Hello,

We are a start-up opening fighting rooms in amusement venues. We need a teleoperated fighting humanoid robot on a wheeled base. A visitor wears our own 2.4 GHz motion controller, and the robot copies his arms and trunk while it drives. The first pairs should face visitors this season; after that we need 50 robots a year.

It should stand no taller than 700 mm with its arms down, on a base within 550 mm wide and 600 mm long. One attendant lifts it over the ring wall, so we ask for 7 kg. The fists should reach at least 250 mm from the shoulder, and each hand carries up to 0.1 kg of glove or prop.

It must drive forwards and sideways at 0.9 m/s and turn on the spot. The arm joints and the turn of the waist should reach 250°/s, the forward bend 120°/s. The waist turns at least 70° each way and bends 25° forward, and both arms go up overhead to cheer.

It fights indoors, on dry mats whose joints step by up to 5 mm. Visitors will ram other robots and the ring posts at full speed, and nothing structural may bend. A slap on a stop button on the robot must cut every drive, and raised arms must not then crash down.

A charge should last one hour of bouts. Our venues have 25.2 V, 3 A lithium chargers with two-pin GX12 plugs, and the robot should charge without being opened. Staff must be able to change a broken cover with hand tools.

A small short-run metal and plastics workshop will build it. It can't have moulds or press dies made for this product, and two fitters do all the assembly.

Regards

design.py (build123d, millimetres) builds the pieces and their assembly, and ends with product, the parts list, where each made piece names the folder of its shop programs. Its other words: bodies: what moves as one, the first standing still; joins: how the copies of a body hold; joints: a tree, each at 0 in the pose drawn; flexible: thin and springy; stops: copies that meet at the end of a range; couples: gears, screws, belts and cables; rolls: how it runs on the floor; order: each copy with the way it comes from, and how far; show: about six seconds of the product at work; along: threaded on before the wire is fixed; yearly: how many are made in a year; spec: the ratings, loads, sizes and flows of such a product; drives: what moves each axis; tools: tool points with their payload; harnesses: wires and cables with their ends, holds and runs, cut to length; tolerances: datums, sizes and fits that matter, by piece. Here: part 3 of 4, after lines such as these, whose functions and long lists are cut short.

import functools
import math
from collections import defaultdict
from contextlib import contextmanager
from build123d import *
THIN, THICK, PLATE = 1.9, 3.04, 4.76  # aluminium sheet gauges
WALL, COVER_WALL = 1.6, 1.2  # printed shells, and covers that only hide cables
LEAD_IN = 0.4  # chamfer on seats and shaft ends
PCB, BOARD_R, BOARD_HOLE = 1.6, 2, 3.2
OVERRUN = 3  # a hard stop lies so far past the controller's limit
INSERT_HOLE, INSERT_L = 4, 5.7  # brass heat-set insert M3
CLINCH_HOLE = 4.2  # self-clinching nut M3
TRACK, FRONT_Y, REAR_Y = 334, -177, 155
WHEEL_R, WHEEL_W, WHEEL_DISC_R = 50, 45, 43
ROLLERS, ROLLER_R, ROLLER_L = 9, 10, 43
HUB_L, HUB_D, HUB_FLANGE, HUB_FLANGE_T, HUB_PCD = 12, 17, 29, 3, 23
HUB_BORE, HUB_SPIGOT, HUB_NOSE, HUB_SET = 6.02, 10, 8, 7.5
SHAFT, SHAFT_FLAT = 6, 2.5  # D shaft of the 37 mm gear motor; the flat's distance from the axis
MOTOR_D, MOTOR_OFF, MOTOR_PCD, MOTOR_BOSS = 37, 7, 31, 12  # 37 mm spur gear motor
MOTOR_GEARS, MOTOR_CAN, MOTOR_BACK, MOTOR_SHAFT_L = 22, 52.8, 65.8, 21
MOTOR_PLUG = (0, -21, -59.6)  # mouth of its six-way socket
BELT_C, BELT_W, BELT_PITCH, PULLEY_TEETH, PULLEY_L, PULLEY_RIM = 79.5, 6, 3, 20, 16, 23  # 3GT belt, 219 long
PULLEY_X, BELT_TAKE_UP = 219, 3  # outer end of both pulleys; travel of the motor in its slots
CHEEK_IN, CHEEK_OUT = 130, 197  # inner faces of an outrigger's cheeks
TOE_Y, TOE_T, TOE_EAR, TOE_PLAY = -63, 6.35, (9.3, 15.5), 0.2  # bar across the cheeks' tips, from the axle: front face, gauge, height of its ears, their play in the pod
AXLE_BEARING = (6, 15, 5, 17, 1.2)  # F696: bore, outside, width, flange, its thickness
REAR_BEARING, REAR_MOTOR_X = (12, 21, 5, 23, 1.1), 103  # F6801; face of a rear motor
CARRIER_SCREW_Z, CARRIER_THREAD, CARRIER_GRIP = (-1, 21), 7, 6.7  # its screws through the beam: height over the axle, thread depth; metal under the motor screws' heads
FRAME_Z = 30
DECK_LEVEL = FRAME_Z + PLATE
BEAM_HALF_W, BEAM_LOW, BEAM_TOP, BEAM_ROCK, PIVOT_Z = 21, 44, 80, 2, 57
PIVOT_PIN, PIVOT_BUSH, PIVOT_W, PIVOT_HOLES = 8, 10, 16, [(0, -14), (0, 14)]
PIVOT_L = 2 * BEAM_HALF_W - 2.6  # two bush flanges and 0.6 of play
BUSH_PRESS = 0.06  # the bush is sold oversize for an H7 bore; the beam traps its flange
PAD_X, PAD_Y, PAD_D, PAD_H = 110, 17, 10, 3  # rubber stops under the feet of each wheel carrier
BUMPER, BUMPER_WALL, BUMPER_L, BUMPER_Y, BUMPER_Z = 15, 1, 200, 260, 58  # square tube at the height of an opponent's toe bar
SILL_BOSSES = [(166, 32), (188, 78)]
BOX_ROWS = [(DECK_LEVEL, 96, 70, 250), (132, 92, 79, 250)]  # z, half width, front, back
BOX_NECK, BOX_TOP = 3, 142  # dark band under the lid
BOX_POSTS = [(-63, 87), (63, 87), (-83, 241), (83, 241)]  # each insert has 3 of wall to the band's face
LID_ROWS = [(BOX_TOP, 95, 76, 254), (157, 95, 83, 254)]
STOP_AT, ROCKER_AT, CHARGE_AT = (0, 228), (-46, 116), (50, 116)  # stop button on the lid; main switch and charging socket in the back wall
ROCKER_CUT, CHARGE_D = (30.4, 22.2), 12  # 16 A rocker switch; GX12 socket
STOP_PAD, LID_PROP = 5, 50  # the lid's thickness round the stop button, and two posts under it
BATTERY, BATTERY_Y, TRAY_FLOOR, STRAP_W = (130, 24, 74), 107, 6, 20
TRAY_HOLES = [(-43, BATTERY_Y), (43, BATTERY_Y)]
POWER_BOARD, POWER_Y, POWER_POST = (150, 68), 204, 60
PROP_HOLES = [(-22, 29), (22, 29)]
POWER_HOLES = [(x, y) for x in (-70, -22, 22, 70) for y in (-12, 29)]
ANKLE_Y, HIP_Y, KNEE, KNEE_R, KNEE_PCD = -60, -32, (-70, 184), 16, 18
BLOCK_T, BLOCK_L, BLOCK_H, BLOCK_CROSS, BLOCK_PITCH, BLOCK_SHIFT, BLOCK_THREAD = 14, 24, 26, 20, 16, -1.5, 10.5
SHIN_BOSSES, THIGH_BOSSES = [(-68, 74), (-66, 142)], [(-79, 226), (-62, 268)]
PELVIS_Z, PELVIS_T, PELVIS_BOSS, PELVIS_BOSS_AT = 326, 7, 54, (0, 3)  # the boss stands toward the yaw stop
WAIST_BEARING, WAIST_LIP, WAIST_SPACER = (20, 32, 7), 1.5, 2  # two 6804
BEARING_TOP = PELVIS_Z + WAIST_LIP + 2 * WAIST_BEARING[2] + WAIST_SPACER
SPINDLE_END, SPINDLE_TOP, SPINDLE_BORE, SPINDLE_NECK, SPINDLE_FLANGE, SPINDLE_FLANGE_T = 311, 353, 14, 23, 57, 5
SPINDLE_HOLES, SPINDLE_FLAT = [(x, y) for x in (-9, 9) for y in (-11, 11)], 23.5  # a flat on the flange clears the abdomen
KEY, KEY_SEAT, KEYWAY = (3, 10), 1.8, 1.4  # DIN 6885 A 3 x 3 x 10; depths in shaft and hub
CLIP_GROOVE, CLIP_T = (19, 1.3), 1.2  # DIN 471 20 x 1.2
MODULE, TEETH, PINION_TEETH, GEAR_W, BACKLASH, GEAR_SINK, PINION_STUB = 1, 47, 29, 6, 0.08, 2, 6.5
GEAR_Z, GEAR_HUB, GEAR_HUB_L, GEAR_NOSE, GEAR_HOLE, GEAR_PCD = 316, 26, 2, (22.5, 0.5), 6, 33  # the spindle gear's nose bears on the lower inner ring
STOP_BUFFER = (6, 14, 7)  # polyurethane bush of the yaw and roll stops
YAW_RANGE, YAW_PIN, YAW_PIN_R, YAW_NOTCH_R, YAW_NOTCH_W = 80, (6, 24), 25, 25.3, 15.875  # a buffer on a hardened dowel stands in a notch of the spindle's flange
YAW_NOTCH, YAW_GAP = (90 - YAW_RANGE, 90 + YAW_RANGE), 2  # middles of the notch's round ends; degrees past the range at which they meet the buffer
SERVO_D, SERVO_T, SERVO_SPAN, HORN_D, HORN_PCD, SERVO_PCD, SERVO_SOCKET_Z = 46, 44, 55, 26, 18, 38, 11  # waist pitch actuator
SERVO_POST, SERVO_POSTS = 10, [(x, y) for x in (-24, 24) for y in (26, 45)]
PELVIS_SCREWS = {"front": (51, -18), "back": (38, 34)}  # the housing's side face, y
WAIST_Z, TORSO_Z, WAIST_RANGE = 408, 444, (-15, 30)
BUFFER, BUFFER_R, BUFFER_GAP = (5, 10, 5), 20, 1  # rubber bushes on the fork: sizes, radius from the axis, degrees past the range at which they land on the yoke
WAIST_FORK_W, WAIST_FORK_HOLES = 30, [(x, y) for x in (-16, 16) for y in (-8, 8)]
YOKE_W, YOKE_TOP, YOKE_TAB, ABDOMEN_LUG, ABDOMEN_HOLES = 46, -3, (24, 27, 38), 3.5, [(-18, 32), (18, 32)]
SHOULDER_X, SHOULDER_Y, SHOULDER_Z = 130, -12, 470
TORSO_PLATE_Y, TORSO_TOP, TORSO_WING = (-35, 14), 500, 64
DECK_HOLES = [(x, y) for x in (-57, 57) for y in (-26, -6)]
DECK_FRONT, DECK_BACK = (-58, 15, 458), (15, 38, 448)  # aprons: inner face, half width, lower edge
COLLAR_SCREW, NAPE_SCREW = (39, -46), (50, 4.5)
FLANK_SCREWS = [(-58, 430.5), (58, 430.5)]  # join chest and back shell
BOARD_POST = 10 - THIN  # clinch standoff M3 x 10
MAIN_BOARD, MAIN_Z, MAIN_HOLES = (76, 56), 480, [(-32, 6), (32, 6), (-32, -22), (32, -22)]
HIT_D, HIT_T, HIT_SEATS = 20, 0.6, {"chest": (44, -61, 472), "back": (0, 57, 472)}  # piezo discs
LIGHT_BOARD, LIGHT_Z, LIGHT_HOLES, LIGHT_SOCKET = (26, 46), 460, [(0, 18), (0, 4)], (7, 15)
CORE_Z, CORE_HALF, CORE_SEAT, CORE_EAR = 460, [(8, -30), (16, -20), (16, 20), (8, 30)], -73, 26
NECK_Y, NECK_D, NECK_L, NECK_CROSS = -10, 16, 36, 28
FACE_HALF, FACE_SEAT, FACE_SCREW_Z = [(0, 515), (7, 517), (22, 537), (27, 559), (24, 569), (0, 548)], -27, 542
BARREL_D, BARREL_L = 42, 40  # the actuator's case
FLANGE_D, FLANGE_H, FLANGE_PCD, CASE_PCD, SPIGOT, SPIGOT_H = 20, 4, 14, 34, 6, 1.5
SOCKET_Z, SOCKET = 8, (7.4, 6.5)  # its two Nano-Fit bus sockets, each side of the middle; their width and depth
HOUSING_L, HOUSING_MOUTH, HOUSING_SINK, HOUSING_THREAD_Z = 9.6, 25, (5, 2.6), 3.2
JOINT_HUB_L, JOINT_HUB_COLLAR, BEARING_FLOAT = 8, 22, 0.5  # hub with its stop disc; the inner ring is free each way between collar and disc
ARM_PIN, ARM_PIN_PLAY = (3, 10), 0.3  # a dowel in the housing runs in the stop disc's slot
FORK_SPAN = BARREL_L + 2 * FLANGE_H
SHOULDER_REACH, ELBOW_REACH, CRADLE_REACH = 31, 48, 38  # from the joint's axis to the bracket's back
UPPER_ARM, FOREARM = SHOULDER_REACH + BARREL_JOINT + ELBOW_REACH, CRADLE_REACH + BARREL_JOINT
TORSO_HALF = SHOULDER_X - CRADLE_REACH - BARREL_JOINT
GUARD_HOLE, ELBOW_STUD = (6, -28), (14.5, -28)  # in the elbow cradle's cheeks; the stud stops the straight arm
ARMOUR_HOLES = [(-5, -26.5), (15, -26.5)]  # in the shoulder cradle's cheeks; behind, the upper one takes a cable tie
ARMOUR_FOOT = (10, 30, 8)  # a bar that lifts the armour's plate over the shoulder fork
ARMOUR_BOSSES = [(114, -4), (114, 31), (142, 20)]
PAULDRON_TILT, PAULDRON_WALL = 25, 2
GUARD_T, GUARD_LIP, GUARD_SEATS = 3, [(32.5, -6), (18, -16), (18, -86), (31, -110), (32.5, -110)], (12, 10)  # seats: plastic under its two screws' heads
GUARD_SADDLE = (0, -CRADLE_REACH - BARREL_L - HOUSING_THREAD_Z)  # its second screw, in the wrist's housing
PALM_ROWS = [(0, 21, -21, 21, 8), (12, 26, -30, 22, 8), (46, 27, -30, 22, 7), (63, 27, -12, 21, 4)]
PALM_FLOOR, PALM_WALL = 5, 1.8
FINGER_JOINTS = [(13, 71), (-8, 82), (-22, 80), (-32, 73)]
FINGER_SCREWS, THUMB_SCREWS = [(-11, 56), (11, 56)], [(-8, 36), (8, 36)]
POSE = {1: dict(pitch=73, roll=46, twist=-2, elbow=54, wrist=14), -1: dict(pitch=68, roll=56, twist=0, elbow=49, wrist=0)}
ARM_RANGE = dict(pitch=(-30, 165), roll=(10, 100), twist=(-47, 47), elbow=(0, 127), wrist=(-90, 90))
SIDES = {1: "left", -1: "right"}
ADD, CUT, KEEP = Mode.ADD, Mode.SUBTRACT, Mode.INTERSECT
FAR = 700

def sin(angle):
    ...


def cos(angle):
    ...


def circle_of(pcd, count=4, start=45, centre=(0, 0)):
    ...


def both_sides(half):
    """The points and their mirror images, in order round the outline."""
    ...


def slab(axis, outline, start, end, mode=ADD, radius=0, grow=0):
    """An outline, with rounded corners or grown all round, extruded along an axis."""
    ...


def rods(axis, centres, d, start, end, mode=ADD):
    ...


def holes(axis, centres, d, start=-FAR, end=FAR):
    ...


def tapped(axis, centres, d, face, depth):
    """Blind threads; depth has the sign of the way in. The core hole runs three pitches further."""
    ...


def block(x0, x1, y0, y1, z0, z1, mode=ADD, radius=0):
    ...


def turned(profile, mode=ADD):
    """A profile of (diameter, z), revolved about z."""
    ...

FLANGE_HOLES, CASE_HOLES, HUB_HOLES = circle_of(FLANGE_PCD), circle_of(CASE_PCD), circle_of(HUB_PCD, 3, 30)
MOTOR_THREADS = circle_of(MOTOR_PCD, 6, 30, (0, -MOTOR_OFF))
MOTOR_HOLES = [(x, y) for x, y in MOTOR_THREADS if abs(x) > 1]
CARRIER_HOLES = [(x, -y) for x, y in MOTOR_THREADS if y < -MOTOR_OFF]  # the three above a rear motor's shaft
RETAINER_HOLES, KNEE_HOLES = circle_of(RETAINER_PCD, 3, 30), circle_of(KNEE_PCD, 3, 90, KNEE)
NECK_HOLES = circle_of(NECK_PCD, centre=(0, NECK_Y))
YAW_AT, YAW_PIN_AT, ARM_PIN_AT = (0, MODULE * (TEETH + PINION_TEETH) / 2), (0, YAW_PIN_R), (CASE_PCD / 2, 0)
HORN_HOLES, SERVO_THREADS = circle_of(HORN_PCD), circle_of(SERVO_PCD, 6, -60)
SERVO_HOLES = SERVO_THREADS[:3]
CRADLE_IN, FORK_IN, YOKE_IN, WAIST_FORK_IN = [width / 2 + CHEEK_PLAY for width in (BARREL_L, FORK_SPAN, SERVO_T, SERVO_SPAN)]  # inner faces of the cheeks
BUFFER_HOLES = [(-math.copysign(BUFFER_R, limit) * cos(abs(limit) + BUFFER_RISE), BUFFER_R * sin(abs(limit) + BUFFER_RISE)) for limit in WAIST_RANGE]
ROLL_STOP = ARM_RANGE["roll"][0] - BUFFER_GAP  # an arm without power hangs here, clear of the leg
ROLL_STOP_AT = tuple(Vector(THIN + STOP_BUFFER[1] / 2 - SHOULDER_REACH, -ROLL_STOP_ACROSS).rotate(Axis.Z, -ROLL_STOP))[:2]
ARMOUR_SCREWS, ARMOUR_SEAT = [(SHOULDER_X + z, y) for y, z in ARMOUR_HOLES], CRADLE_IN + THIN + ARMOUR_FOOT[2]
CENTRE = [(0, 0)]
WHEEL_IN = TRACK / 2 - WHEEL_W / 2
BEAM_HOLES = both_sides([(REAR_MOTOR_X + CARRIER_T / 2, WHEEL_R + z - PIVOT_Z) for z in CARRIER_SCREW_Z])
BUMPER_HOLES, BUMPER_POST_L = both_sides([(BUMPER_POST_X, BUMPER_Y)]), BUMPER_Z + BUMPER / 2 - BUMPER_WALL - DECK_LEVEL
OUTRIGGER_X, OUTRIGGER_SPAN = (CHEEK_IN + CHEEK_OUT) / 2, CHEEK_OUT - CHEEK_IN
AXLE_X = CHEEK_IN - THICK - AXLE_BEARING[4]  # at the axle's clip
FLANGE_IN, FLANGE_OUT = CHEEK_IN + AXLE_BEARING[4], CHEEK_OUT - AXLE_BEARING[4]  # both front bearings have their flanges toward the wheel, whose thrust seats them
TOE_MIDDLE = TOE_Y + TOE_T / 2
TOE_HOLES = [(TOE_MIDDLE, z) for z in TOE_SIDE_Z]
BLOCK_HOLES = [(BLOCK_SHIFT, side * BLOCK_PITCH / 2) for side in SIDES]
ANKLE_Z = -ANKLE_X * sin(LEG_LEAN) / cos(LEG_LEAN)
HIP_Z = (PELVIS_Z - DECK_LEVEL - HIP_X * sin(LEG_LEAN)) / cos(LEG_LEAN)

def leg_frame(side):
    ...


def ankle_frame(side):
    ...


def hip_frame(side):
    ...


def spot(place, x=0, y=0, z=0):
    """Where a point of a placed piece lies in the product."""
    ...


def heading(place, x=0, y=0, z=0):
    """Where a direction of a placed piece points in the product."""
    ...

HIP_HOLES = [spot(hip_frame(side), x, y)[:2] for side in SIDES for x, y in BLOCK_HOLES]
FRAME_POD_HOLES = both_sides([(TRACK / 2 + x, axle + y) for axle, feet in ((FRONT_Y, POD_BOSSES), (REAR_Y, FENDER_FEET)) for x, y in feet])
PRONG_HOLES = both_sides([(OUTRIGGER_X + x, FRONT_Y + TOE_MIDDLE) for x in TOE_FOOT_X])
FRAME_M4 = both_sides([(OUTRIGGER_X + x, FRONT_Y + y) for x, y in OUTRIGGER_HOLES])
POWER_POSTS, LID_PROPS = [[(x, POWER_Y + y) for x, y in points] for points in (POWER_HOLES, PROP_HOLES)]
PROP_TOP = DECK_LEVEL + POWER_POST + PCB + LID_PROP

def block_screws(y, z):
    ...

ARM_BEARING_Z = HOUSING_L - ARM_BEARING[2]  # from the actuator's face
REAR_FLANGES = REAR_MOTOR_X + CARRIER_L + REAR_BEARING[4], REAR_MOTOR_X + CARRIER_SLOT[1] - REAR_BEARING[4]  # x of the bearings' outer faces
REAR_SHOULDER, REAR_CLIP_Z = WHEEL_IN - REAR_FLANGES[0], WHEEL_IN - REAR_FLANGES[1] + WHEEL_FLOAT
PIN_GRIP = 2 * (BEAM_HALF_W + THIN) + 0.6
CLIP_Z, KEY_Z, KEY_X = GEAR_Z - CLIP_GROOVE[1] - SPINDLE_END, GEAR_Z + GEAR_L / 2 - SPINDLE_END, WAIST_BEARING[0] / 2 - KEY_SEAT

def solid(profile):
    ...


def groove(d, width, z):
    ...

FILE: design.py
# ================================================================ bought units; their insides are left off
def barrel_case(d, length, flange, screws, thread, socket_z):
    half, (width, depth) = length / 2, SOCKET
    with BuildPart() as case:
        turned([(8.4, -12.8), (flange + 0.2, -12.8), (flange + 0.2, -half), (d - 1, -half), (d, 0.5 - half),
                (d, half - 0.5), (d - 1, half), (flange + 0.2, half), (flange + 0.2, 12.8), (8.4, 12.8)])
        for side in SIDES:
            groove(d - 0.8, 0.6, side * (half - 6) - 0.3)  # seams of the end caps
            holes("y", CENTRE, 5, side * (d / 2 - 1.5), side * d)  # a sunk screw head on each flank
            rods("y", CENTRE, 3.8, side * (d / 2 - 1.5), side * (d / 2 - 0.3))
            holes("z", screws, thread, side * half, side * (half - 6))
            block(d / 2 - depth, FAR, -width / 2, width / 2, side * socket_z - width / 2, side * socket_z + width / 2, CUT)
    return case.part

@functools.cache
def make_actuator_case():
    return barrel_case(BARREL_D, BARREL_L, FLANGE_D, CASE_HOLES, 2.5, SOCKET_Z)


def output_shaft(span, flange, screws, thread):
    """The two flanges of a servo or actuator, and the shaft between them."""
    with BuildPart() as output:
        rods("z", CENTRE, 8, -span / 2, span / 2)
        for side in SIDES:
            rods("z", CENTRE, flange, side * 12.9, side * span / 2)
            holes("z", screws, thread, side * span / 2, side * (span / 2 - 8))
            holes("z", CENTRE, SPIGOT, side * span / 2, side * (span / 2 - 2))
    return output.part


def make_actuator_output():
    return output_shaft(FORK_SPAN, FLANGE_D, FLANGE_HOLES, 3)


def make_servo_case():
    return barrel_case(SERVO_D, SERVO_T, HORN_D, SERVO_THREADS, 3, SERVO_SOCKET_Z)


def make_servo_output():
    return output_shaft(SERVO_SPAN, HORN_D, HORN_HOLES, 4)


def make_gear_motor():
    middle = [(0, -MOTOR_OFF)]
    with BuildPart() as motor:
        rods("z", middle, MOTOR_D, -MOTOR_GEARS, 0)
        rods("z", middle, 34.5, -MOTOR_CAN, -MOTOR_GEARS)
        rods("z", middle, 14, -MOTOR_BACK, -MOTOR_CAN)  # encoder magnet
        rods("z", middle, 32.5, -MOTOR_CAN - 4.1, -MOTOR_CAN - 2.5)  # encoder board
        block(-7.9, 7.9, MOTOR_PLUG[1], MOTOR_PLUG[1] + 6, MOTOR_PLUG[2] - 2.7, MOTOR_PLUG[2] + 2.8)
        rods("z", CENTRE, MOTOR_BOSS, 0, 6)
        holes("z", CENTRE, SHAFT + 0.06, -6, 6)
        holes("z", MOTOR_THREADS, 3, -4, 0)
    return motor.part


def make_motor_shaft():
    with BuildPart() as shaft:
        turned(solid([(SHAFT, -5.9), (SHAFT, MOTOR_SHAFT_L - 0.5), (SHAFT - 1, MOTOR_SHAFT_L)]))
        block(-SHAFT, SHAFT, SHAFT_FLAT, SHAFT, MOTOR_SHAFT_L - 12, FAR, CUT)
    return shaft.part


def roller_places(hand):
    return [Rot(Z=360 * k / ROLLERS - 90) * Pos(WHEEL_R - ROLLER_R) * Rot(X=45 * hand) for k in range(ROLLERS)]


def wheel_centre(hand):
    half = WHEEL_W / 2
    with BuildPart() as pin:
        rods("z", CENTRE, 4, -ROLLER_L / 2 - 3, ROLLER_L / 2 + 3)
        for side in SIDES:
            block(-6, 4, side * hand * 9.5, -side * hand * 4, side * (ROLLER_L / 2 + 0.1), side * (ROLLER_L / 2 + 1.6))
    with BuildPart() as centre:
        rods("z", CENTRE, HUB_FLANGE + 1, -half, half)
        for side in SIDES:
            rods("z", CENTRE, 2 * WHEEL_DISC_R, side * half, side * (half - 1.5))
        add([pin.part.moved(place) for place in roller_places(hand)])
        holes("z", CENTRE, HUB_SPIGOT)
        holes("z", HUB_HOLES, 3, half - 8, half)
    return centre.part


def make_left_hand_wheel():
    return wheel_centre(1)


def make_right_hand_wheel():
    return wheel_centre(-1)


def make_roller():
    half = ROLLER_L / 2
    end_r = WHEEL_R - math.hypot(WHEEL_R - ROLLER_R, half * sin(45)) - 0.1
    with BuildPart() as roller:
        with BuildSketch(Plane.XZ):
            with BuildLine():
                Polyline((end_r, half), (2, half), (2, -half), (end_r, -half))
                ThreePointArc((end_r, -half), (ROLLER_R, 0), (end_r, half))
            make_face()
        revolve(axis=Axis.Z)
    return roller.part


PULLEY_R = PULLEY_TEETH * BELT_PITCH / (2 * math.pi) - 0.381  # over the teeth


def make_pulley():
    with BuildPart() as pulley:
        turned(solid([(16, 0), (16, 7), (PULLEY_RIM, 7), (PULLEY_RIM, 8), (2 * PULLEY_R, 8), (2 * PULLEY_R, PULLEY_L - 1), (PULLEY_RIM, PULLEY_L - 1), (PULLEY_RIM, PULLEY_L)]))
        holes("z", circle_of(2 * PULLEY_R - 0.3, PULLEY_TEETH, 9), 1.9, 8, PULLEY_L - 1)
        holes("z", CENTRE, HUB_BORE)
        holes("y", [(0, 3.5)], 3, 0, FAR)
    return pulley.part


def make_belt():
    with BuildPart() as belt:
        with BuildSketch():
            SlotCenterToCenter(BELT_C, 2 * PULLEY_R + 2.5)
            SlotCenterToCenter(BELT_C, 2 * PULLEY_R, mode=CUT)  # teeth left off
        extrude(amount=BELT_W / 2, both=True)
    return belt.part


def ring(bore, outside, width, flange=0, flange_t=0):
    with BuildPart() as part:
        rods("z", CENTRE, outside, 0, width)
        if flange:
            rods("z", CENTRE, flange, 0, flange_t)
        holes("z", CENTRE, bore)
    return part.part


def inner_ring(bore, outside, width, *_):
    return ring(bore, bore + 0.32 * (outside - bore), width)


def outer_ring(bore, outside, width, *flange):
    """With its balls and sunk shields."""
    with BuildPart() as part:
        add(ring(bore + 0.32 * (outside - bore) + 0.1, outside, width, *flange))
        for z in (0, width - 0.3):
            holes("z", CENTRE, outside - 0.3 * (outside - bore), z, z + 0.3)
    return part.part


def make_pivot_bush():
    with BuildPart() as bush:
        turned([(PIVOT_PIN, -9), (PIVOT_BUSH - 0.9, -9), (PIVOT_BUSH + BUSH_PRESS, -8.2), (PIVOT_BUSH + BUSH_PRESS, 0), (15, 0), (15, 1), (PIVOT_PIN + 0.6, 1), (PIVOT_PIN, 0.7)])
    return bush.part


def make_circlip():
    with BuildPart() as clip:
        rods("z", [(0, 0.5)], CLIP_GROOVE[0] + 4.2, 0, CLIP_T)
        block(-5.8, 5.8, -12.4, -7, 0, CLIP_T, radius=1)
        holes("z", CENTRE, CLIP_GROOVE[0])
        block(-1.8, 1.8, -FAR, 0, 0, CLIP_T, CUT)
        holes("z", both_sides([(3.8, -10.6)]), 2)
    return clip.part


def e_clip(d, outside, t=0.7):
    with BuildPart() as clip:
        add(ring(d, outside, t))
        block(0, FAR, -0.43 * d, 0.43 * d, 0, t, CUT)
    return clip.part


def dowel_pin(d, length):
    with BuildPart() as pin:
        turned(solid([(0.8 * d, 0), (d, 0.1 * d), (d, length - 0.1 * d), (0.8 * d, length)]))
    return pin.part


def make_key():
    with BuildPart() as key:
        with BuildSketch():
            SlotOverall(KEY[1], KEY[0])
        extrude(amount=KEY[0])
    return key.part


def make_stop_pad():
    with BuildPart() as pad:
        turned(solid([(0.84 * PAD_D, -PAD_H), (PAD_D, 0)]))
    return pad.part


def make_battery():
    with BuildPart() as battery:
        Box(*BATTERY, align=(Align.CENTER, Align.CENTER, Align.MIN))
        fillet(battery.edges().filter_by(Axis.X), 2)
    return battery.part


def make_strap():
    outline = both_sides([(BATTERY[1] / 2, 2), (BATTERY[1] / 2, TRAY_FLOOR + BATTERY[2])])
    with BuildPart() as strap:
        slab("x", outline, -STRAP_W / 2, STRAP_W / 2, radius=1.5, grow=1.5)
        slab("x", outline, -FAR, FAR, CUT)
    return strap.part


def make_charging_socket():
    with BuildPart() as socket:
        turned(solid([(9, -10), (9, -8), (CHARGE_D, -8), (CHARGE_D, 0), (15, 0), (15, 1.5), (CHARGE_D, 1.5), (CHARGE_D, 6)]))
        holes("z", CENTRE, 9.4, -2, 6)
        rods("z", both_sides([(2.2, 0)]), 1.2, -14, 4)
    return socket.part


def make_hit_sensor():
    with BuildPart() as disc:
        turned(solid([(HIT_D, 0), (HIT_D, HIT_T / 2), (14, HIT_T / 2), (14, HIT_T)]))
    return disc.part


def make_main_switch():
    x, y = ROCKER_CUT[0] / 2 - 0.15, ROCKER_CUT[1] / 2 - 0.15
    with BuildPart() as switch:
        block(-x, x, -y, y, -17, 0)
        block(-16, 16, -12.5, 12.5, 0, 2.2)
        slab("y", [(-12.5, 2.2), (12.5, 2.2), (12.5, 6.2), (-12.5, 3)], -9, 9)
        slab("y", both_sides([(x, -10), (x + 0.6, -WALL - 0.1)]), -3, 3)  # catches
        for side in SIDES:
            block(side * 5.1, side * 5.9, -3.15, 3.15, -26, -17)
    return switch.part


def make_stop_button():
    with BuildPart() as button:
        turned(solid([(16, -26), (16, -14), (19, -14), (19, 0), (24, 0), (24, 6), (27, 7), (27, 12), (22, 15)]))
        for side in SIDES:
            for x in (1.7, 5.1):
                block(side * (x - 0.3), side * (x + 0.3), -1.4, 1.4, -32, -26)
    return button.part


def panel_nut(d):
    with BuildPart() as nut:
        slab("z", circle_of((d + 3) / cos(30), 6, 0), 0, 3)
        holes("z", CENTRE, d)
    return nut.part


def standoff(length, stud):
    with BuildPart() as post:
        turned(solid([(5.6, 0), (6.5, 0.44), (6.5, length - 0.44), (5.6, length)]))
        slab("z", circle_of(5.5 / cos(30), 6, 30), 0, length, KEEP)
        holes("z", CENTRE, 3, length - 6, length)
        if stud:
            turned(solid([(2.4, -stud), (3, 0.3 - stud), (3, -0.75), (2.35, -0.75), (2.35, 0)]))
        else:
            holes("z", CENTRE, 3, 0, 6)
    return post.part


def make_roll_stop_rod():
    with BuildPart() as rod:
        rods("z", CENTRE, STOP_BUFFER[0], 0, BARREL_L)
        chamfer(rod.edges().filter_by(GeomType.CIRCLE), LEAD_IN)
        tapped("z", CENTRE, 3, 0, 9)
        tapped("z", CENTRE, 3, BARREL_L, -9)
    return rod.part


def make_lid_insert():
    with BuildPart() as insert:
        turned([(3, -INSERT_L), (INSERT_HOLE, -INSERT_L), (INSERT_HOLE, 0), (3, 0)])  # its knurl melts into the wall and is left off
    return insert.part


def make_clinch_nut():
    with BuildPart() as nut:
        turned([(3, -0.9), (CLINCH_HOLE, -0.9), (CLINCH_HOLE, 0), (6.3, 0), (6.3, 1.5), (3, 1.5)])
    return nut.part


def screw(name):
    """A standard screw by its name in SCREWS; the head bears on z = 0."""
    standard, size = SCREWS[name].split()
    d, length = map(float, size.lstrip("M").split("x"))
    tip = [(0.6, -length), (d, 0.8 * d - length)] if standard == "TAPPING" else [(0.76 * d, -length), (d, 0.12 * d - length)]
    head = {"ISO7380": [(1.9 * d, 0), (1.9 * d, 0.08 * d), (1.55 * d, 0.36 * d), (0.95 * d, 0.55 * d)], "ISO4762": [(1.8 * d, 0), (1.8 * d, 0.9 * d), (1.64 * d, d)],
            "TAPPING": [(5.5, 0), (5.5, 1.4), (3.6, 2.4)], "ISO4026": []}[standard]
    profile = [*tip, (d, 0), *head]
    key = {"ISO7380": 0.63, "ISO4762": 0.8, "TAPPING": 0.7, "ISO4026": 0.5}[standard] * d
    with BuildPart() as part:
        turned(solid(profile))
        slab("z", circle_of(key / cos(30), 6, 0), profile[-1][1] - 0.4 * d, profile[-1][1], CUT)
    return part.part


SCREWS = {"Screw M2.5x6": "ISO7380 M2.5x6", "Screw M2.5x8": "ISO7380 M2.5x8", "Screw M2.5x12": "ISO4762 M2.5x12", "Screw M3x6": "ISO7380 M3x6", "Screw M3x8": "ISO7380 M3x8",
          "Screw M3x10": "ISO7380 M3x10", "Screw M3x16": "ISO7380 M3x16", "Screw M3x20": "ISO7380 M3x20", "Screw M4x8": "ISO7380 M4x8", "Screw M4x10": "ISO7380 M4x10",
          "Screw M4x12": "ISO7380 M4x12", "Screw M4x16": "ISO7380 M4x16", "Screw M5x8": "ISO7380 M5x8", "Set screw M3": "ISO4026 M3x5", "Set screw M4": "ISO4026 M4x6",
          "Shell screw short": "TAPPING 2.9x9.5", "Shell screw": "TAPPING 2.9x13", "Shell screw long": "TAPPING 2.9x16"}


# ================================================================ where each copy goes, in the order of assembly
PLACES, BODIES, JOINS, ORDER = defaultdict(list), defaultdict(list, base=[]), [], [[]]
JOINTS, DRIVES, COUPLES, STOPS, TYRES, TOOLS, UNITS = [], [], [], [], [], [], {}
UP, DOWN, FORE, AFT = (0, 0, 1), (0, 0, -1), (0, -1, 0), (0, 1, 0)
FLIP = Rot(X=180)
HOME = Location()


def frame(origin, z, x=None):
    return Location(Plane(origin=origin, x_dir=x, z_dir=z))


def place(piece, at, body):
    PLACES[piece].append(at)
    BODIES[body].append(name := f"{piece}-{len(PLACES[piece])}")
    return name


def step(names, way=None, travel=60, **more):
    ORDER[-1].append({"put": names, **({"from": way, "travel": travel} if way else {}), **more})


def put(piece, at, body, way=None, travel=60, **more):
    step([name := place(piece, at, body)], way, travel, **more)
    return name


@contextmanager
def aside(name):
    """What is put inside this block is built on the bench, as a group."""
    ORDER.append([])
    yield
    steps = ORDER.pop()
    ORDER[-1].append({"group": name, "steps": steps})


def length_of(piece):
    return float(SCREWS[piece].split("x")[1])


def fasten(piece, at, points, z, body, side=1, travel=None):
    """Screws through points of a frame, their heads bearing at its z, driven from its upper (1) or lower (-1) side."""
    # Screws and set screws in metal threads get removable thread locker, which is not listed as a join
    names = [place(piece, at * Pos(x, y, z) * (HOME if side > 0 else FLIP), body) for x, y in points]
    step(names, heading(at, z=side), travel or length_of(piece) + 2)
    return names


def clinch(sheet, at, points, z, body, side=1):
    JOINS.extend([nut, sheet, "press"] for nut in fasten("Clinch nut", at, points, z, body, side, 5))


def hinge(name, on, moves, at, axis, **more):
    JOINTS.append({"name": name, "type": "hinge", "on": on, "moves": moves, "at": at, "axis": axis, **more})


def unit(name, pieces, at, turned_to, bodies, way=None, travel=60, **more):
    """A motor, servo or actuator: its case and its output go in together."""
    names = [place(piece, where, body) for piece, where, body in zip(pieces, (at, turned_to), bodies)]
    UNITS[name] = (names, at)
    step(names, way, travel, **more)
    return names


def bearing(kind, at, bodies, way, travel=25):
    names = [place(f"{kind} bearing {part} ring", at, body) for part, body in zip(("outer", "inner"), bodies)]
    step(names, way, travel)
    return names


X_AXIS, Y_AXIS = frame((0, 0, 0), (1, 0, 0), (0, 1, 0)), frame((0, 0, 0), FORE, (1, 0, 0))  # frames whose x, y are the (y, z) and the (x, z) of the product
MOTOR, SERVO, STRONG_SERVO, ACTUATOR = ("Gear motor", "Motor shaft"), ("Yaw servo", "Yaw servo horns"), ("Pitch servo", "Pitch servo horns"), ("Actuator", "Actuator flanges")
SHOULDER_ACTUATOR = ("Shoulder actuator", "Shoulder actuator flanges")
# All joint actuators have one brushless motor of 0.095 N m (0.24 peak) and 1800 rpm; their planetary gears differ. Rated and peak N m
TORQUE = {ACTUATOR: (1, 2.5), SHOULDER_ACTUATOR: (1.6, 4), SERVO: (1.6, 4), STRONG_SERVO: (4, 10)}  # 1:12, 1:20, 1:20, 1:50
ARM_UNITS = dict(pitch=SHOULDER_ACTUATOR, roll=SHOULDER_ACTUATOR, twist=ACTUATOR, elbow=ACTUATOR, wrist=ACTUATOR)


def drive(name, pieces, speed, gearing=1):
    rated, peak = [round(torque * gearing, 1) for torque in TORQUE[pieces]]
    DRIVES.append({"joint": name, "by": UNITS[name][0], "rated": rated, "peak": peak, "speed": speed})


def axle_frame(side, x, y):
    """On a wheel's axis: z points outward, y up."""
    return frame((side * x, y, WHEEL_R), (side, 0, 0), (0, side, 0))


def build_wheel(name, side, y, hub):
    at = axle_frame(-side, -TRACK / 2, y)
    hand = side if y > 0 else -side  # like wheels stand on a diagonal
    with aside(name):
        rollers = [place("Roller", at * where, name) for where in roller_places(hand)]
        step([wheel := place(f"{SIDES[hand].capitalize()} hand wheel", at, name), *rollers])
        put(hub, at * Pos(Z=WHEEL_W / 2), name, (-side, 0, 0), 20)
        fasten("Screw M3x8", at, HUB_HOLES, WHEEL_W / 2 + HUB_FLANGE_T, name)
        if y == FRONT_Y:
            JOINS.append([put("Axle spacer", at * Pos(Z=-WHEEL_W / 2) * FLIP, name, (side, 0, 0), 10), wheel, "press"])
    TYRES.append([name, *rollers])


def set_screw(piece, x, y, body):
    put(piece, Pos(x, y, WHEEL_R + SHAFT_FLAT + length_of(piece)), body, UP, 10)


def wheel_drive(name, on, side, y):
    hinge(name, on, name, (side * TRACK / 2, y, WHEEL_R), (1, 0, 0))
    DRIVES.append({"joint": name, "by": UNITS[name][0], "rated": 0.43, "peak": 0.86, "speed": 1230})  # the controller holds the robot to 1.07 m/s


def build_outrigger(side):
    name, shaft, out = f"front {SIDES[side]} wheel", f"front {SIDES[side]} motor", (side, 0, 0)
    motor = axle_frame(side, CHEEK_OUT, FRONT_Y + BELT_C)
    build_wheel(name, side, FRONT_Y, "Wheel hub")
    with aside(f"{SIDES[side]} outrigger"):
        outrigger = put("Outrigger", Pos(side * OUTRIGGER_X, FRONT_Y, WHEEL_R), "base")
        unit(name, MOTOR, motor * Rot(Z=180), motor, ("base", shaft), UP)
        fasten("Screw M3x6", motor * Rot(Z=180), MOTOR_HOLES, THICK, "base")
        rings = [bearing("Axle", axle_frame(-side, -FLANGE_IN, FRONT_Y), ("base", name), out), bearing("Axle", axle_frame(side, FLANGE_OUT, FRONT_Y), ("base", name), (-side, 0, 0))]
        step([f"@{name}"], FORE, 80)
        axle = put("Front axle", axle_frame(side, AXLE_X, FRONT_Y), name, (-side, 0, 0), 100)
        JOINS.append([put("Axle clip", axle_frame(side, AXLE_X - 0.72, FRONT_Y) * Rot(Z=-90), name, UP, 15), axle, "snap"])
        set_screw("Set screw M4", side * (WHEEL_IN - HUB_SET), FRONT_Y, name)
        pulleys = []
        for y, body in ((FRONT_Y + BELT_C, shaft), (FRONT_Y, name)):
            pulleys.append(put("Pulley", axle_frame(-side, -PULLEY_X, y), body, out, 25))
            set_screw("Set screw M3", side * (PULLEY_X - 3.5), y, body)
        belt = put("Belt", axle_frame(side, PULLEY_X - 11.5, FRONT_Y + BELT_C / 2), "base", in_place="wound")  # an endless belt: it goes on together with its two pulleys
        put("Toe bar", frame((side * OUTRIGGER_X, FRONT_Y + TOE_MIDDLE + side * TOE_T / 2, WHEEL_R), (0, -side, 0), out), "base", FORE, 20)
        for cheek in SIDES:
            fasten("Screw M3x10", Pos(side * OUTRIGGER_X, FRONT_Y, WHEEL_R) * X_AXIS, TOE_HOLES, cheek * (OUTRIGGER_SPAN / 2 + THICK), "base", cheek)
    JOINS.extend([outer, outrigger, "press"] for outer, _ in rings)
    wheel_drive(name, "base", side, FRONT_Y)
    hinge(shaft, "base", shaft, spot(motor), (1, 0, 0))
    COUPLES.append({"follows": shaft, "drive": name, "between": pulleys, "belt": belt})


def build_rear_drive(side):
    name, out, motor = f"rear {SIDES[side]} wheel", (side, 0, 0), axle_frame(side, REAR_MOTOR_X, REAR_Y)
    build_wheel(name, side, REAR_Y, "Rear hub")
    with aside(f"rear {SIDES[side]} drive"):
        carrier = put("Wheel carrier", motor, "beam")
        rings = [bearing("Rear", axle_frame(-side, -REAR_FLANGES[0], REAR_Y), ("beam", name), out), bearing("Rear", axle_frame(side, REAR_FLANGES[1], REAR_Y), ("beam", name), (-side, 0, 0))]
        unit(name, MOTOR, motor * Rot(Z=180), motor, ("beam", name), (-side, 0, 0), 30)
        fasten("Screw M3x10", motor, CARRIER_HOLES, CARRIER_GRIP, "beam")
        step([f"@{name}"], out, 45)
        clip = put("Hub clip", axle_frame(-side, REAR_CLIP_Z - WHEEL_IN, REAR_Y) * Rot(Z=90), name, DOWN, 25)
    JOINS.extend([[clip, f"Rear hub-{1 + (side < 0)}", "snap"], *[[outer, carrier, "press"] for outer, _ in rings]])
    return carrier


def build_rear_axle():
    carriers = {side: build_rear_drive(side) for side in SIDES}
    pivot = Pos(0, REAR_Y, PIVOT_Z)
    with aside("rear axle"):
        put("Rocking beam", pivot, "beam")
        for side in SIDES:
            step([f"@rear {SIDES[side]} drive"], DOWN, 50)
        for side in SIDES:
            fasten("Screw M4x8", pivot * Y_AXIS, BEAM_HOLES, side * (BEAM_HALF_W + THIN), "beam", side)
    hinge("beam rock", "base", "beam", spot(pivot), AFT, range=[-BEAM_ROCK, BEAM_ROCK], holds_by="load")  # undriven: uneven ground rocks it
    for side in SIDES:
        wheel_drive(f"rear {SIDES[side]} wheel", "beam", side, REAR_Y)
        pads = [place("Stop pad", Pos(side * PAD_X, REAR_Y + k * PAD_Y, DECK_LEVEL) * FLIP, "base") for k in SIDES]
        step(pads, UP, 10)
        JOINS.extend([pad, "Base frame-1", "glue"] for pad in pads)
        STOPS.append({"joint": "beam rock", "at": side * BEAM_ROCK, "between": [carriers[side], pads[0]]})
    bushed = put("Pivot block", pivot, "base", UP)
    fasten("Screw M4x12", Pos(0, REAR_Y), PIVOT_HOLES, FRAME_Z, "base", -1)
    for side in SIDES:
        JOINS.append([put("Pivot bush", frame((0, REAR_Y + side * PIVOT_L / 2, PIVOT_Z), (0, side, 0)), "base", (0, side, 0), 12), bushed, "press"])
    step(["@rear axle"], UP, 90)
    pin = frame((0, REAR_Y + BEAM_HALF_W + THIN, PIVOT_Z), FORE, DOWN)
    JOINS.append([put("Pivot pin", pin, "beam", AFT, 64), put("Pin clip", pin * Pos(Z=PIN_GRIP + 0.05), "beam", UP, 15), "snap"])


def build_bumper():
    fasten("Bumper post", HOME, BUMPER_HOLES, DECK_LEVEL, "base", 1, 10)
    fasten("Screw M4x12", HOME, BUMPER_HOLES, FRAME_Z, "base", -1)
    bumper = put("Bumper", Pos(0, BUMPER_Y, BUMPER_Z), "base", UP, 20)
    fasten("Screw M4x8", HOME, BUMPER_HOLES, BUMPER_Z + BUMPER / 2, "base")
    JOINS.append([put("Bumper strip", frame((0, BUMPER_Y + BUMPER / 2, BUMPER_Z), AFT, (1, 0, 0)), "base", AFT, 10), bumper, "glue"])


def build_base():
    for side in SIDES:
        build_outrigger(side)
    put("Base frame", Pos(Z=FRAME_Z), "base")
    for side in SIDES:
        step([f"@{SIDES[side]} outrigger"], path=[(0, -50, 0), (0, 0, 80)])
    fasten("Screw M4x8", HOME, FRAME_M4, FRAME_Z - THICK, "base", -1)
    fasten("Screw M3x10", HOME, PRONG_HOLES, FRAME_Z, "base", -1)
    build_rear_axle()
    build_bumper()
    tray = Pos(0, BATTERY_Y, DECK_LEVEL)
    put("Battery tray", tray, "base", UP)
    fasten("Screw M3x8", HOME, TRAY_HOLES, DECK_LEVEL + 3, "base")
    put("Battery", tray * Pos(Z=TRAY_FLOOR), "base", UP)
    put("Battery strap", tray, "base", in_place="threaded")
    JOINS.extend([["Battery strap-1", "Battery tray-1", "tie"], ["Battery strap-1", "Battery-1", "tie"]])
    for x, y in POWER_POSTS:
        put("Tall standoff", Pos(x, y, DECK_LEVEL), "base", UP)
    fasten("Screw M3x10", HOME, POWER_POSTS, FRAME_Z, "base", -1)
    put("Power board", POWER_AT, "base", UP)
    fasten("Screw M3x6", POWER_AT, [at for at in POWER_HOLES if at not in PROP_HOLES], PCB, "base")
    fasten("Lid prop", POWER_AT, PROP_HOLES, PCB, "base", 1, 10)


def build_pelvis():
    plate = PELVIS_Z - SERVO_POST - THIN
    servo = Pos(*YAW_AT, plate - BARREL_L / 2) * Rot(Z=-90)
    horn = servo * Rot(Z=90 / PINION_TEETH)  # the spindle gear's 47 teeth stand a quarter pitch off the line of centres
    with aside("yaw servo"):
        unit("waist yaw", SERVO, servo, horn, ("base", "yaw gear"))
        put("Servo plate", Pos(Z=plate), "base", UP, 20)
        fasten("Screw M2.5x6", Pos(*YAW_AT), CASE_HOLES, plate + THIN, "base")
        put("Servo gear", horn * Pos(Z=FORK_SPAN / 2), "yaw gear", UP, 20)
        fasten("Screw M3x8", horn, FLANGE_HOLES, FORK_SPAN / 2 + GEAR_W - GEAR_SINK, "yaw gear")
    with aside("pelvis"):
        housing = put("Pelvis housing", Pos(Z=PELVIS_Z), "base")
        steady, _ = bearing("Axle", Pos(*YAW_AT, PELVIS_Z - AXLE_BEARING[4]), ("base", "yaw gear"), DOWN)
        dowel = put("Yaw stop pin", Pos(*YAW_PIN_AT, SPINDLE_TOP - 0.5 - YAW_PIN[1]), "base", UP, 25)
        JOINS.extend([[steady, housing, "press"], [dowel, housing, "press"]])
        lower = bearing("Waist", Pos(Z=PELVIS_Z + WAIST_LIP), ("base", "waist"), UP)
        for spacer, body in (("Bearing spacer", "base"), ("Inner spacer", "waist")):
            put(spacer, Pos(Z=PELVIS_Z + WAIST_LIP + WAIST_BEARING[2]), body, UP, 25)
        upper = bearing("Waist", Pos(Z=BEARING_TOP - WAIST_BEARING[2]), ("base", "waist"), UP)
        put("Retainer", Pos(Z=BEARING_TOP), "base", UP, 20)
        fasten("Screw M3x6", HOME, RETAINER_HOLES, BEARING_TOP + THIN, "base")
        JOINS.append([buffer := put("Stop buffer", Pos(*YAW_PIN_AT, BEARING_TOP + THIN), "base", UP, 10), dowel, "press"])
        spindle = put("Waist spindle", Pos(Z=SPINDLE_END), "waist", UP)  # pressed in with a tube under the lower inner ring, through the housing's lip
        put("Gear key", frame((KEY_X, 0, SPINDLE_END + KEY_Z), (1, 0, 0), UP), "waist", path=[(2.5, 0, 0), (0, 0, -25)])
        JOINS.append([put("Spindle gear", Pos(Z=GEAR_Z), "waist", DOWN, 25), spindle, "press"])
        JOINS.append([put("Circlip", Pos(Z=GEAR_Z - CLIP_T), "waist", DOWN, 25), spindle, "snap"])
        for at in (Pos(Z=SPINDLE_TOP), Pos(Z=SPINDLE_END) * FLIP):
            JOINS.append([put("Cable bush", at, "waist", heading(at, z=1), 10), spindle, "glue"])
        fasten("Servo standoff", HOME, SERVO_POSTS, PELVIS_Z, "base", -1, 15)
        step(["@yaw servo"], DOWN, 40)
        fasten("Screw M3x6", HOME, SERVO_POSTS, plate, "base", -1)
        for side in SIDES:
            put("Leg block", hip_frame(side), "base", DOWN, 30)
        fasten("Screw M4x16", HOME, HIP_HOLES, PELVIS_Z + PELVIS_T, "base")
    for outer, inner in (lower, upper):
        JOINS.extend([[outer, housing, "press"], [inner, spindle, "press"]])
    hinge("waist yaw", "base", "waist", (0, 0, SPINDLE_TOP), UP, range=[-YAW_RANGE, YAW_RANGE])
    STOPS.extend({"joint": "waist yaw", "at": side * (YAW_RANGE + YAW_GAP), "between": [spindle, buffer]} for side in SIDES)
    hinge("yaw gear", "base", "yaw gear", spot(horn), UP)
    COUPLES.append({"follows": "yaw gear", "drive": "waist yaw", "ratio": -TEETH / PINION_TEETH, "between": ["Servo gear-1", "Spindle gear-1"]})
    drive("waist yaw", SERVO, 312, 0.97 * TEETH / PINION_TEETH)  # a shoulder pushing at full reach asks 2.3, and 5.7 at its peak


def build_legs():
    for side in SIDES:
        plane = leg_frame(side) * X_AXIS
        out = heading(plane, z=side)
        put("Leg block", ankle_frame(side), "base", UP, 30)
        fasten("Screw M4x12", ankle_frame(side), BLOCK_HOLES, -PLATE, "base", -1)
        put("Shin plate", plane * Pos(Z=-PLATE * (side > 0)), "base", out, 20)
        fasten("Screw M4x12", plane, block_screws(ANKLE_Y, ANKLE_Z + BLOCK_CROSS), 0, "base", side)
        put("Thigh plate", plane * Pos(Z=-PLATE * (side < 0)), "base", out, 20)
        fasten("Screw M4x10", plane, KNEE_HOLES, side * PLATE, "base", side)
    step(["@pelvis"], FORE, 160)
    for side in SIDES:
        fasten("Screw M4x12", leg_frame(side) * X_AXIS, block_screws(HIP_Y, HIP_Z - BLOCK_CROSS), side * PLATE, "base", side)


def build_waist():
    axis = Pos(Z=WAIST_Z)
    servo = frame((0, 0, WAIST_Z), (1, 0, 0), DOWN)
    with aside("yoke"):
        clinch(put("Waist yoke", axis, "waist"), HOME, ABDOMEN_HOLES, SPINDLE_TOP, "waist", -1)
    step(["@yoke"], UP)
    fasten("Screw M3x8", HOME, SPINDLE_HOLES, SPINDLE_TOP + THICK, "waist")
    unit("waist pitch", STRONG_SERVO, servo, servo, ("waist", "torso"), UP)
    for side in SIDES:
        fasten("Screw M3x8", servo, SERVO_HOLES, side * (YOKE_IN + THICK), "waist", side)
    with aside("waist fork"):
        clinch(put("Waist fork", axis * FLIP, "torso"), HOME, WAIST_FORK_HOLES, TORSO_Z - THICK, "torso", -1)
        for side in SIDES:
            posts = fasten("Screw M5x8", axis * X_AXIS, BUFFER_HOLES, side * (WAIST_FORK_IN + THICK), "torso", side)
            buffers = fasten("Waist buffer", axis * X_AXIS, BUFFER_HOLES, side * WAIST_FORK_IN, "torso", -side, 8)
            JOINS.extend([buffer, post, "press"] for buffer, post in zip(buffers, posts))
    step(["@waist fork"], UP)
    for side in SIDES:
        fasten("Screw M4x10", servo, HORN_HOLES, side * (WAIST_FORK_IN + THICK), "torso", side)
    put("Abdomen", HOME, "waist", UP, 100)
    fasten("Screw M3x8", HOME, ABDOMEN_HOLES, SPINDLE_TOP + THICK + ABDOMEN_LUG, "waist")
    hinge("waist pitch", "waist", "torso", spot(axis), (1, 0, 0), range=WAIST_RANGE)
    STOPS.extend({"joint": "waist pitch", "at": limit + math.copysign(BUFFER_GAP, limit), "between": [buffer, "Waist yoke-1"]} for limit, buffer in zip(WAIST_RANGE, buffers))
    drive("waist pitch", STRONG_SERVO, 150)  # a full lunge with both payloads asks 3.4


def arm_frames(side):
    pose = POSE[side]
    shoulder = Pos(side * SHOULDER_X, SHOULDER_Y, SHOULDER_Z) * Rot(X=-pose["pitch"])
    upper = shoulder * Rot(Y=-side * pose["roll"])
    elbow = upper * Pos(Z=-UPPER_ARM) * Rot(Z=side * pose["twist"])
    forearm = elbow * Rot(X=-pose["elbow"])
    hand = forearm * Pos(Z=-FOREARM) * Rot(Z=side * pose["wrist"]) * FLIP
    return shoulder, upper, elbow, forearm, hand


def arm_bodies(side):
    return ["torso", *[f"{SIDES[side]} {link}" for link in ("shoulder", "upper arm", "elbow fork", "forearm", "hand")]]


def arm_joint(side, axis):
    return f"{SIDES[side]} " + {"pitch": "shoulder pitch", "roll": "shoulder roll", "twist": "arm twist", "elbow": "elbow", "wrist": "wrist roll"}[axis]


def build_bearing_head(side, axis, at, turned_to, bodies):
    """Housing, bearing, hub and stop on the face of an actuator."""
    name, way = arm_joint(side, axis), heading(at, z=1)
    link = FORK_SPAN / 2 + JOINT_HUB_L
    with aside(f"{name} head"):
        housing = put("Bearing housing", at * Pos(Z=BARREL_L / 2), bodies[0])
        dowel = put("Arm stop pin", at * Pos(*ARM_PIN_AT, link - ARM_PIN_PLAY - ARM_PIN[1]), bodies[0], way, 15)
        outer, _ = bearing("Arm", at * Pos(Z=BARREL_L / 2 + ARM_BEARING_Z), bodies, way)
        put("Joint hub", turned_to * Pos(Z=FORK_SPAN / 2), bodies[1], heading(at, z=-1), 20)
    JOINS.extend([[outer, housing, "press"], [dowel, housing, "press"]])
    step([f"@{name} head"], way, 20)
    fasten("Screw M2.5x12", at, CASE_HOLES, BARREL_L / 2 + HOUSING_L - HOUSING_SINK[1], bodies[0])
    disc = put(f"{axis.capitalize()} stop disc", turned_to * (Pos(Z=link - THIN) if side > 0 else Pos(Z=link) * FLIP), bodies[1], way, 10)
    STOPS.extend({"joint": name, "at": limit + past - POSE[side][axis], "between": [disc, dowel]} for limit, past in zip(ARM_RANGE[axis], (-OVERRUN, OVERRUN)))

def build_torso():
    for side in SIDES:
        name, bodies = arm_joint(side, "pitch"), arm_bodies(side)[:2]
        at = frame((side * (TORSO_HALF + BARREL_L / 2), SHOULDER_Y, SHOULDER_Z), (side, 0, 0), AFT)
        with aside(name):
            put(f"{SIDES[side].capitalize()} torso plate", HOME, "torso")
            unit(name, ARM_UNITS["pitch"], at, at * Rot(Z=-side * POSE[side]["pitch"]), bodies, (side, 0, 0), 30)
            fasten("Screw M2.5x8", at, CASE_HOLES, -BARREL_L / 2 - THICK, "torso", -1)
        step([f"@{name}"], UP)
        build_bearing_head(side, "pitch", at, at * Rot(Z=-side * POSE[side]["pitch"]), bodies)
    fasten("Screw M3x8", HOME, WAIST_FORK_HOLES, TORSO_Z + THICK, "torso")
    with aside("deck"):
        clinch(put("Torso deck", HOME, "torso"), HOME, both_sides([COLLAR_SCREW]), TORSO_TOP, "torso", -1)
        put("Neck post", Pos(0, NECK_Y, TORSO_TOP + THIN), "torso", UP, 20)
        fasten("Screw M3x6", HOME, NECK_HOLES, TORSO_TOP, "torso", -1)
        for board, at, points in (("Main board", MAIN_AT, MAIN_HOLES), ("Light board", LIGHT_AT, LIGHT_HOLES)):
            posts = [place("Board standoff", at * Pos(x, y, -BOARD_POST - THIN), "torso") for x, y in points]
            step(posts, heading(at, z=-1), 14)
            JOINS.extend([post, "Torso deck-1", "press"] for post in posts)
            put(board, at, "torso", heading(at, z=1), 20)
            fasten("Screw M3x6", at, points, PCB, "torso")
    step(["@deck"], UP, 80)
    fasten("Screw M3x6", HOME, DECK_HOLES, TORSO_TOP + THIN, "torso")


def build_arm(side):
    shoulder, upper, elbow, forearm, hand = arm_frames(side)
    bodies, names = arm_bodies(side), {axis: arm_joint(side, axis) for axis in ARM_RANGE}
    crosswise, lengthwise = X_AXIS, frame((0, 0, 0), DOWN, AFT)  # an actuator in a cradle, and behind a bracket; its sockets face +y
    cradle = shoulder * frame((0, 0, 0), (side, 0, 0), (0, side, 0))
    fork = upper * Rot(Z=90)

    def cradle_with_nuts(piece, at, points, body, cheek):
        clinch(sheet := put(piece, at, body), at * crosswise, points, cheek * CRADLE_IN, body, -cheek)
        return sheet

    def cradled_actuator(axis, at, turned_to, pair):
        unit(names[axis], ARM_UNITS[axis], at * crosswise, turned_to * crosswise, pair, heading(at, z=1), 40)
        for cheek in SIDES:
            fasten("Screw M2.5x6", at * crosswise, CASE_HOLES[2:], cheek * (CRADLE_IN + THIN), pair[0], cheek)

    def barrel(axis, link, reach, pair):
        at = link * lengthwise * Pos(Z=reach + BARREL_L / 2)
        turned_to = at * Rot(Z=-side * POSE[side][axis])
        unit(names[axis], ARM_UNITS[axis], at, turned_to, pair, heading(at, z=1), 20)
        fasten("Screw M2.5x6", at, CASE_HOLES, -BARREL_L / 2 - THIN, pair[0], -1)
        return at, turned_to, pair

    def close_fork(at, body):
        for cheek in SIDES:
            fasten("Screw M3x6", at * crosswise, FLANGE_HOLES, cheek * (FORK_IN + THIN), body, cheek)

    with aside(bodies[1]):
        cradle_with_nuts("Shoulder cradle", cradle, ARMOUR_HOLES, bodies[1], -side)
    step([f"@{bodies[1]}"], (side, 0, 0), 20)
    fasten("Screw M3x16", cradle, FLANGE_HOLES, THIN - CRADLE_REACH, bodies[1])
    cradled_actuator("roll", cradle, fork, bodies[1:3])
    with aside(f"{names['roll']} stop"):
        rod = put("Roll stop rod", cradle * crosswise * Pos(*ROLL_STOP_AT, -BARREL_L / 2), bodies[1])
        for cheek in SIDES:
            buffers = fasten("Stop buffer", cradle * crosswise, [ROLL_STOP_AT], cheek * (BARREL_L / 2 - 2 - STOP_BUFFER[2]), bodies[1], cheek, 12)
            JOINS.append([*buffers, rod, "press"])
    step([f"@{names['roll']} stop"], heading(cradle, y=-1), 20)
    for cheek in SIDES:
        fasten("Screw M3x8", cradle * crosswise, [ROLL_STOP_AT], cheek * (CRADLE_IN + THIN), bodies[1], cheek)
    with aside(bodies[2]):
        STOPS.append({"joint": names["roll"], "at": ROLL_STOP - POSE[side]["roll"], "between": [put("Shoulder fork", fork, bodies[2]), *buffers]})
        twist = barrel("twist", upper, SHOULDER_REACH, bodies[2:4])
    step([f"@{bodies[2]}"], heading(upper, z=-1))
    close_fork(fork, bodies[2])
    build_bearing_head(side, "twist", *twist)
    point = put("Elbow fork", elbow * FLIP, bodies[3], heading(upper, z=-1), 20)
    fasten("Screw M3x16", elbow * FLIP, FLANGE_HOLES, THIN - ELBOW_REACH, bodies[3])
    with aside(bodies[4]):
        sheet = cradle_with_nuts("Elbow cradle", forearm, [GUARD_HOLE], bodies[4], side)
        for cheek in SIDES:
            at = forearm * crosswise * Pos(*ELBOW_STUD, cheek * CRADLE_IN) * (HOME if cheek > 0 else FLIP)
            JOINS.append([stud := put("Elbow stud", at, bodies[4], heading(forearm, -cheek), 10), sheet, "press"])  # self-clinching
        wrist = barrel("wrist", forearm, CRADLE_REACH, bodies[4:6])
        cradled_actuator("elbow", forearm, elbow, (bodies[4], bodies[3]))
    step([f"@{bodies[4]}"], heading(forearm, z=-1))
    close_fork(elbow, bodies[3])
    STOPS.append({"joint": names["elbow"], "at": -OVERRUN - POSE[side]["elbow"], "between": [stud, point]})
    build_bearing_head(side, "wrist", *wrist)
    put("Palm", hand, bodies[5], heading(hand, z=1), 20)
    fasten("Wrist sleeve", hand, FLANGE_HOLES, 0, bodies[5], 1, 70)
    put("Wrist plate", hand * Pos(Z=PALM_FLOOR), bodies[5], path=[tuple(Vector(spot(hand, *move)) - hand.position) for move in ((0, 0, 10), (0, 4, 0), (0, 0, 55))])
    fasten("Screw M3x20", hand, FLANGE_HOLES, PALM_FLOOR + THIN, bodies[5])
    fingers = put("Fingers", hand, bodies[5], heading(hand, z=1), 30)
    _, _, under, back, _ = PALM_ROWS[2]
    fasten("Shell screw short", hand * Y_AXIS, FINGER_SCREWS, 1.5 - back, bodies[5], -1)
    put("Thumb", hand * Y_AXIS * Pos(0, THUMB_SCREWS[0][1], -under) * Rot(Z=90 - 90 * side), bodies[5], heading(hand, y=-1), 20)
    fasten("Shell screw short", hand * Y_AXIS, THUMB_SCREWS, 3 - under, bodies[5])
    axes = [(shoulder, (-1, 0, 0)), (shoulder, (0, -side, 0)), (elbow, (0, 0, side)), (elbow, (-1, 0, 0)), (hand, (0, 0, -side))]
    for (axis, limits), (link, way), on, moves in zip(ARM_RANGE.items(), axes, bodies, bodies[1:]):
        hinge(names[axis], on, moves, spot(link, z=ELBOW_REACH * (axis == "twist")), heading(link, *way), range=[limit - POSE[side][axis] for limit in limits])
        drive(names[axis], ARM_UNITS[axis], 312)  # a level arm with its payload asks 1.15 at the shoulder
    TOOLS.append({"on": fingers, "at": spot(hand, 0, *FINGER_JOINTS[1]), "payload_kg": 0.1})


def fit_covers():
    level = PELVIS_Z + PELVIS_T / 2
    for side in SIDES:
        hand, plane = SIDES[side].capitalize(), leg_frame(side) * X_AXIS
        for limb, bosses, seat, dodge in (("shin", SHIN_BOSSES, -PLATE, (0, 0, 0)), ("thigh", THIGH_BOSSES, 0, (0, -8, -2))):
            put(f"{hand} outer {limb}", leg_frame(side), "base", heading(plane, z=side), 30)
            inward = Vector(heading(plane, z=-side))
            put(f"{hand} inner {limb}", leg_frame(side), "base", path=[tuple(6 * inward), tuple(14 * inward + dodge), (0, -120, -20)])
            fasten("Shell screw long", plane, bosses, side * (seat - 3), "base", -side, 40)
    for (half, (x, y)), way in zip(PELVIS_SCREWS.items(), (FORE, AFT)):
        put(f"Pelvis {half}", HOME, "base", way, 90)
        for side in SIDES:
            fasten("Screw M3x8", X_AXIS, [(y, level)], side * (x + 3), "base", side)
    with aside("chest"):
        put("Chest", HOME, "torso")
        put("Core lens", Pos(Z=CORE_Z), "torso", AFT, 90)
        fasten("Shell screw short", Y_AXIS, both_sides([(CORE_EAR, CORE_Z)]), -CORE_SEAT - 2, "torso", -1)
        JOINS.append([put("Hit sensor", frame(HIT_SEATS["chest"], AFT), "torso", AFT), "Chest-1", "glue"])
    step(["@chest"], FORE, 90)
    with aside("back"):
        put("Back shell", HOME, "torso")
        JOINS.append([put("Hit sensor", frame(HIT_SEATS["back"], FORE), "torso", FORE), "Back shell-1", "glue"])
    step(["@back"], AFT, 90)
    for piece, at in (("Screw M3x8", COLLAR_SCREW), ("Screw M3x10", NAPE_SCREW)):
        fasten(piece, HOME, both_sides([at]), TORSO_TOP + THIN + 4, "torso")
    fasten("Shell screw short", Y_AXIS, FLANK_SCREWS, -SHOULDER_Y - 3, "torso", -1)
    with aside("head"):
        put("Helmet", HOME, "torso")
        put("Mask", HOME, "torso", FORE, 40)
        fasten("Shell screw short", Y_AXIS, [(0, FACE_SCREW_Z)], -FACE_SEAT - 3, "torso", -1, 60)
    step(["@head"], UP, 40)
    fasten("Screw M3x10", Y_AXIS, [(0, TORSO_TOP + THIN + NECK_CROSS)], -NECK_Y - NECK_D / 2 - 3, "torso", -1)
    for side in SIDES:
        hand, bodies = SIDES[side].capitalize(), arm_bodies(side)
        shoulder, _, _, forearm, _ = arm_frames(side)
        foot = shoulder * Pos(X=-side * SHOULDER_X) * Rot(X=90)
        up, handed = heading(foot, z=1), Rot(Y=90 - 90 * side)
        with aside(f"{SIDES[side]} armour"):
            put(f"{hand} pauldron", foot * Rot(X=-PAULDRON_TILT), bodies[1])
            put("Armour plate", foot * Pos(Z=ARMOUR_SEAT + THICK * (side < 0)) * handed, bodies[1], heading(foot, z=-1), 40)
            fasten("Shell screw", foot, [(side * x, y) for x, y in ARMOUR_BOSSES], ARMOUR_SEAT, bodies[1], -1)
        put("Armour foot", foot * Pos(Z=ARMOUR_SEAT - ARMOUR_FOOT[2] / 2) * handed, bodies[1], up, 20)
        step([f"@{SIDES[side]} armour"], up)
        fasten("Screw M3x16", foot, [(side * x, y) for x, y in ARMOUR_SCREWS], ARMOUR_SEAT + THICK, bodies[1], 1, 55)
        put(f"{hand} guard", forearm, bodies[4], heading(forearm, side), 40)
        for at, face, seat in zip((GUARD_HOLE, GUARD_SADDLE), (CRADLE_IN + THIN, BARREL_D / 2), GUARD_SEATS):
            fasten("Screw M3x16", forearm * X_AXIS, [at], side * (face + seat), bodies[4], side)
        put(f"{hand} sill", HOME, "base", UP, 20)
        put("Front pod", Pos(side * TRACK / 2, FRONT_Y), "base", path=[(0, -10, 0), (0, 0, 68), (0, -200, 0)])
        put(f"{hand} rear pod", Pos(side * TRACK / 2, REAR_Y), "base", UP, 80)
    fasten("Shell screw", HOME, FRAME_POD_HOLES + both_sides(SILL_BOSSES), FRAME_Z, "base", -1)
    with aside("box"):
        box = put("Box", HOME, "base")
        JOINS.extend([insert, box, "press"] for insert in fasten("Lid insert", HOME, BOX_POSTS, BOX_TOP, "base", 1, 10))  # pressed in hot
        put("Charging socket", CHARGE, "base", AFT, 20)
        put("Socket nut", CHARGE * Pos(Z=-WALL - 3), "base", FORE, 20)
    step(["@box"], UP, 110)
    fasten("Shell screw", HOME, BOX_POSTS, FRAME_Z, "base", -1)
    JOINS.append([put("Main switch", ROCKER, "base", AFT, 30), box, "snap"])
    with aside("lid"):
        put("Lid", HOME, "base")
        put("Stop button", STOP, "base", UP, 40)
        put("Button nut", STOP * Pos(Z=-STOP_PAD - 3), "base", DOWN, 35)
    step(["@lid"], UP, 90)
    fasten("Screw M3x8", HOME, BOX_POSTS, BOX_TOP + 3, "base")
    fasten("Screw M3x8", HOME, LID_PROPS, PROP_TOP + 3, "base")


POWER_AT = Pos(0, POWER_Y, DECK_LEVEL + POWER_POST)
MAIN_AT = frame((0, DECK_BACK[0] + THIN + BOARD_POST, MAIN_Z), AFT, (-1, 0, 0))
LIGHT_AT = frame((0, DECK_FRONT[0] - THIN - BOARD_POST, LIGHT_Z), FORE, (1, 0, 0))
ROCKER, CHARGE = [frame((x, BOX_ROWS[0][3], z), AFT, (1, 0, 0)) for x, z in (ROCKER_AT, CHARGE_AT)]
STOP = Pos(*STOP_AT, LID_ROWS[-1][0])

build_base()
build_pelvis()
build_legs()
build_waist()
build_torso()
for arm_side in SIDES:
    build_arm(arm_side)
fit_covers()
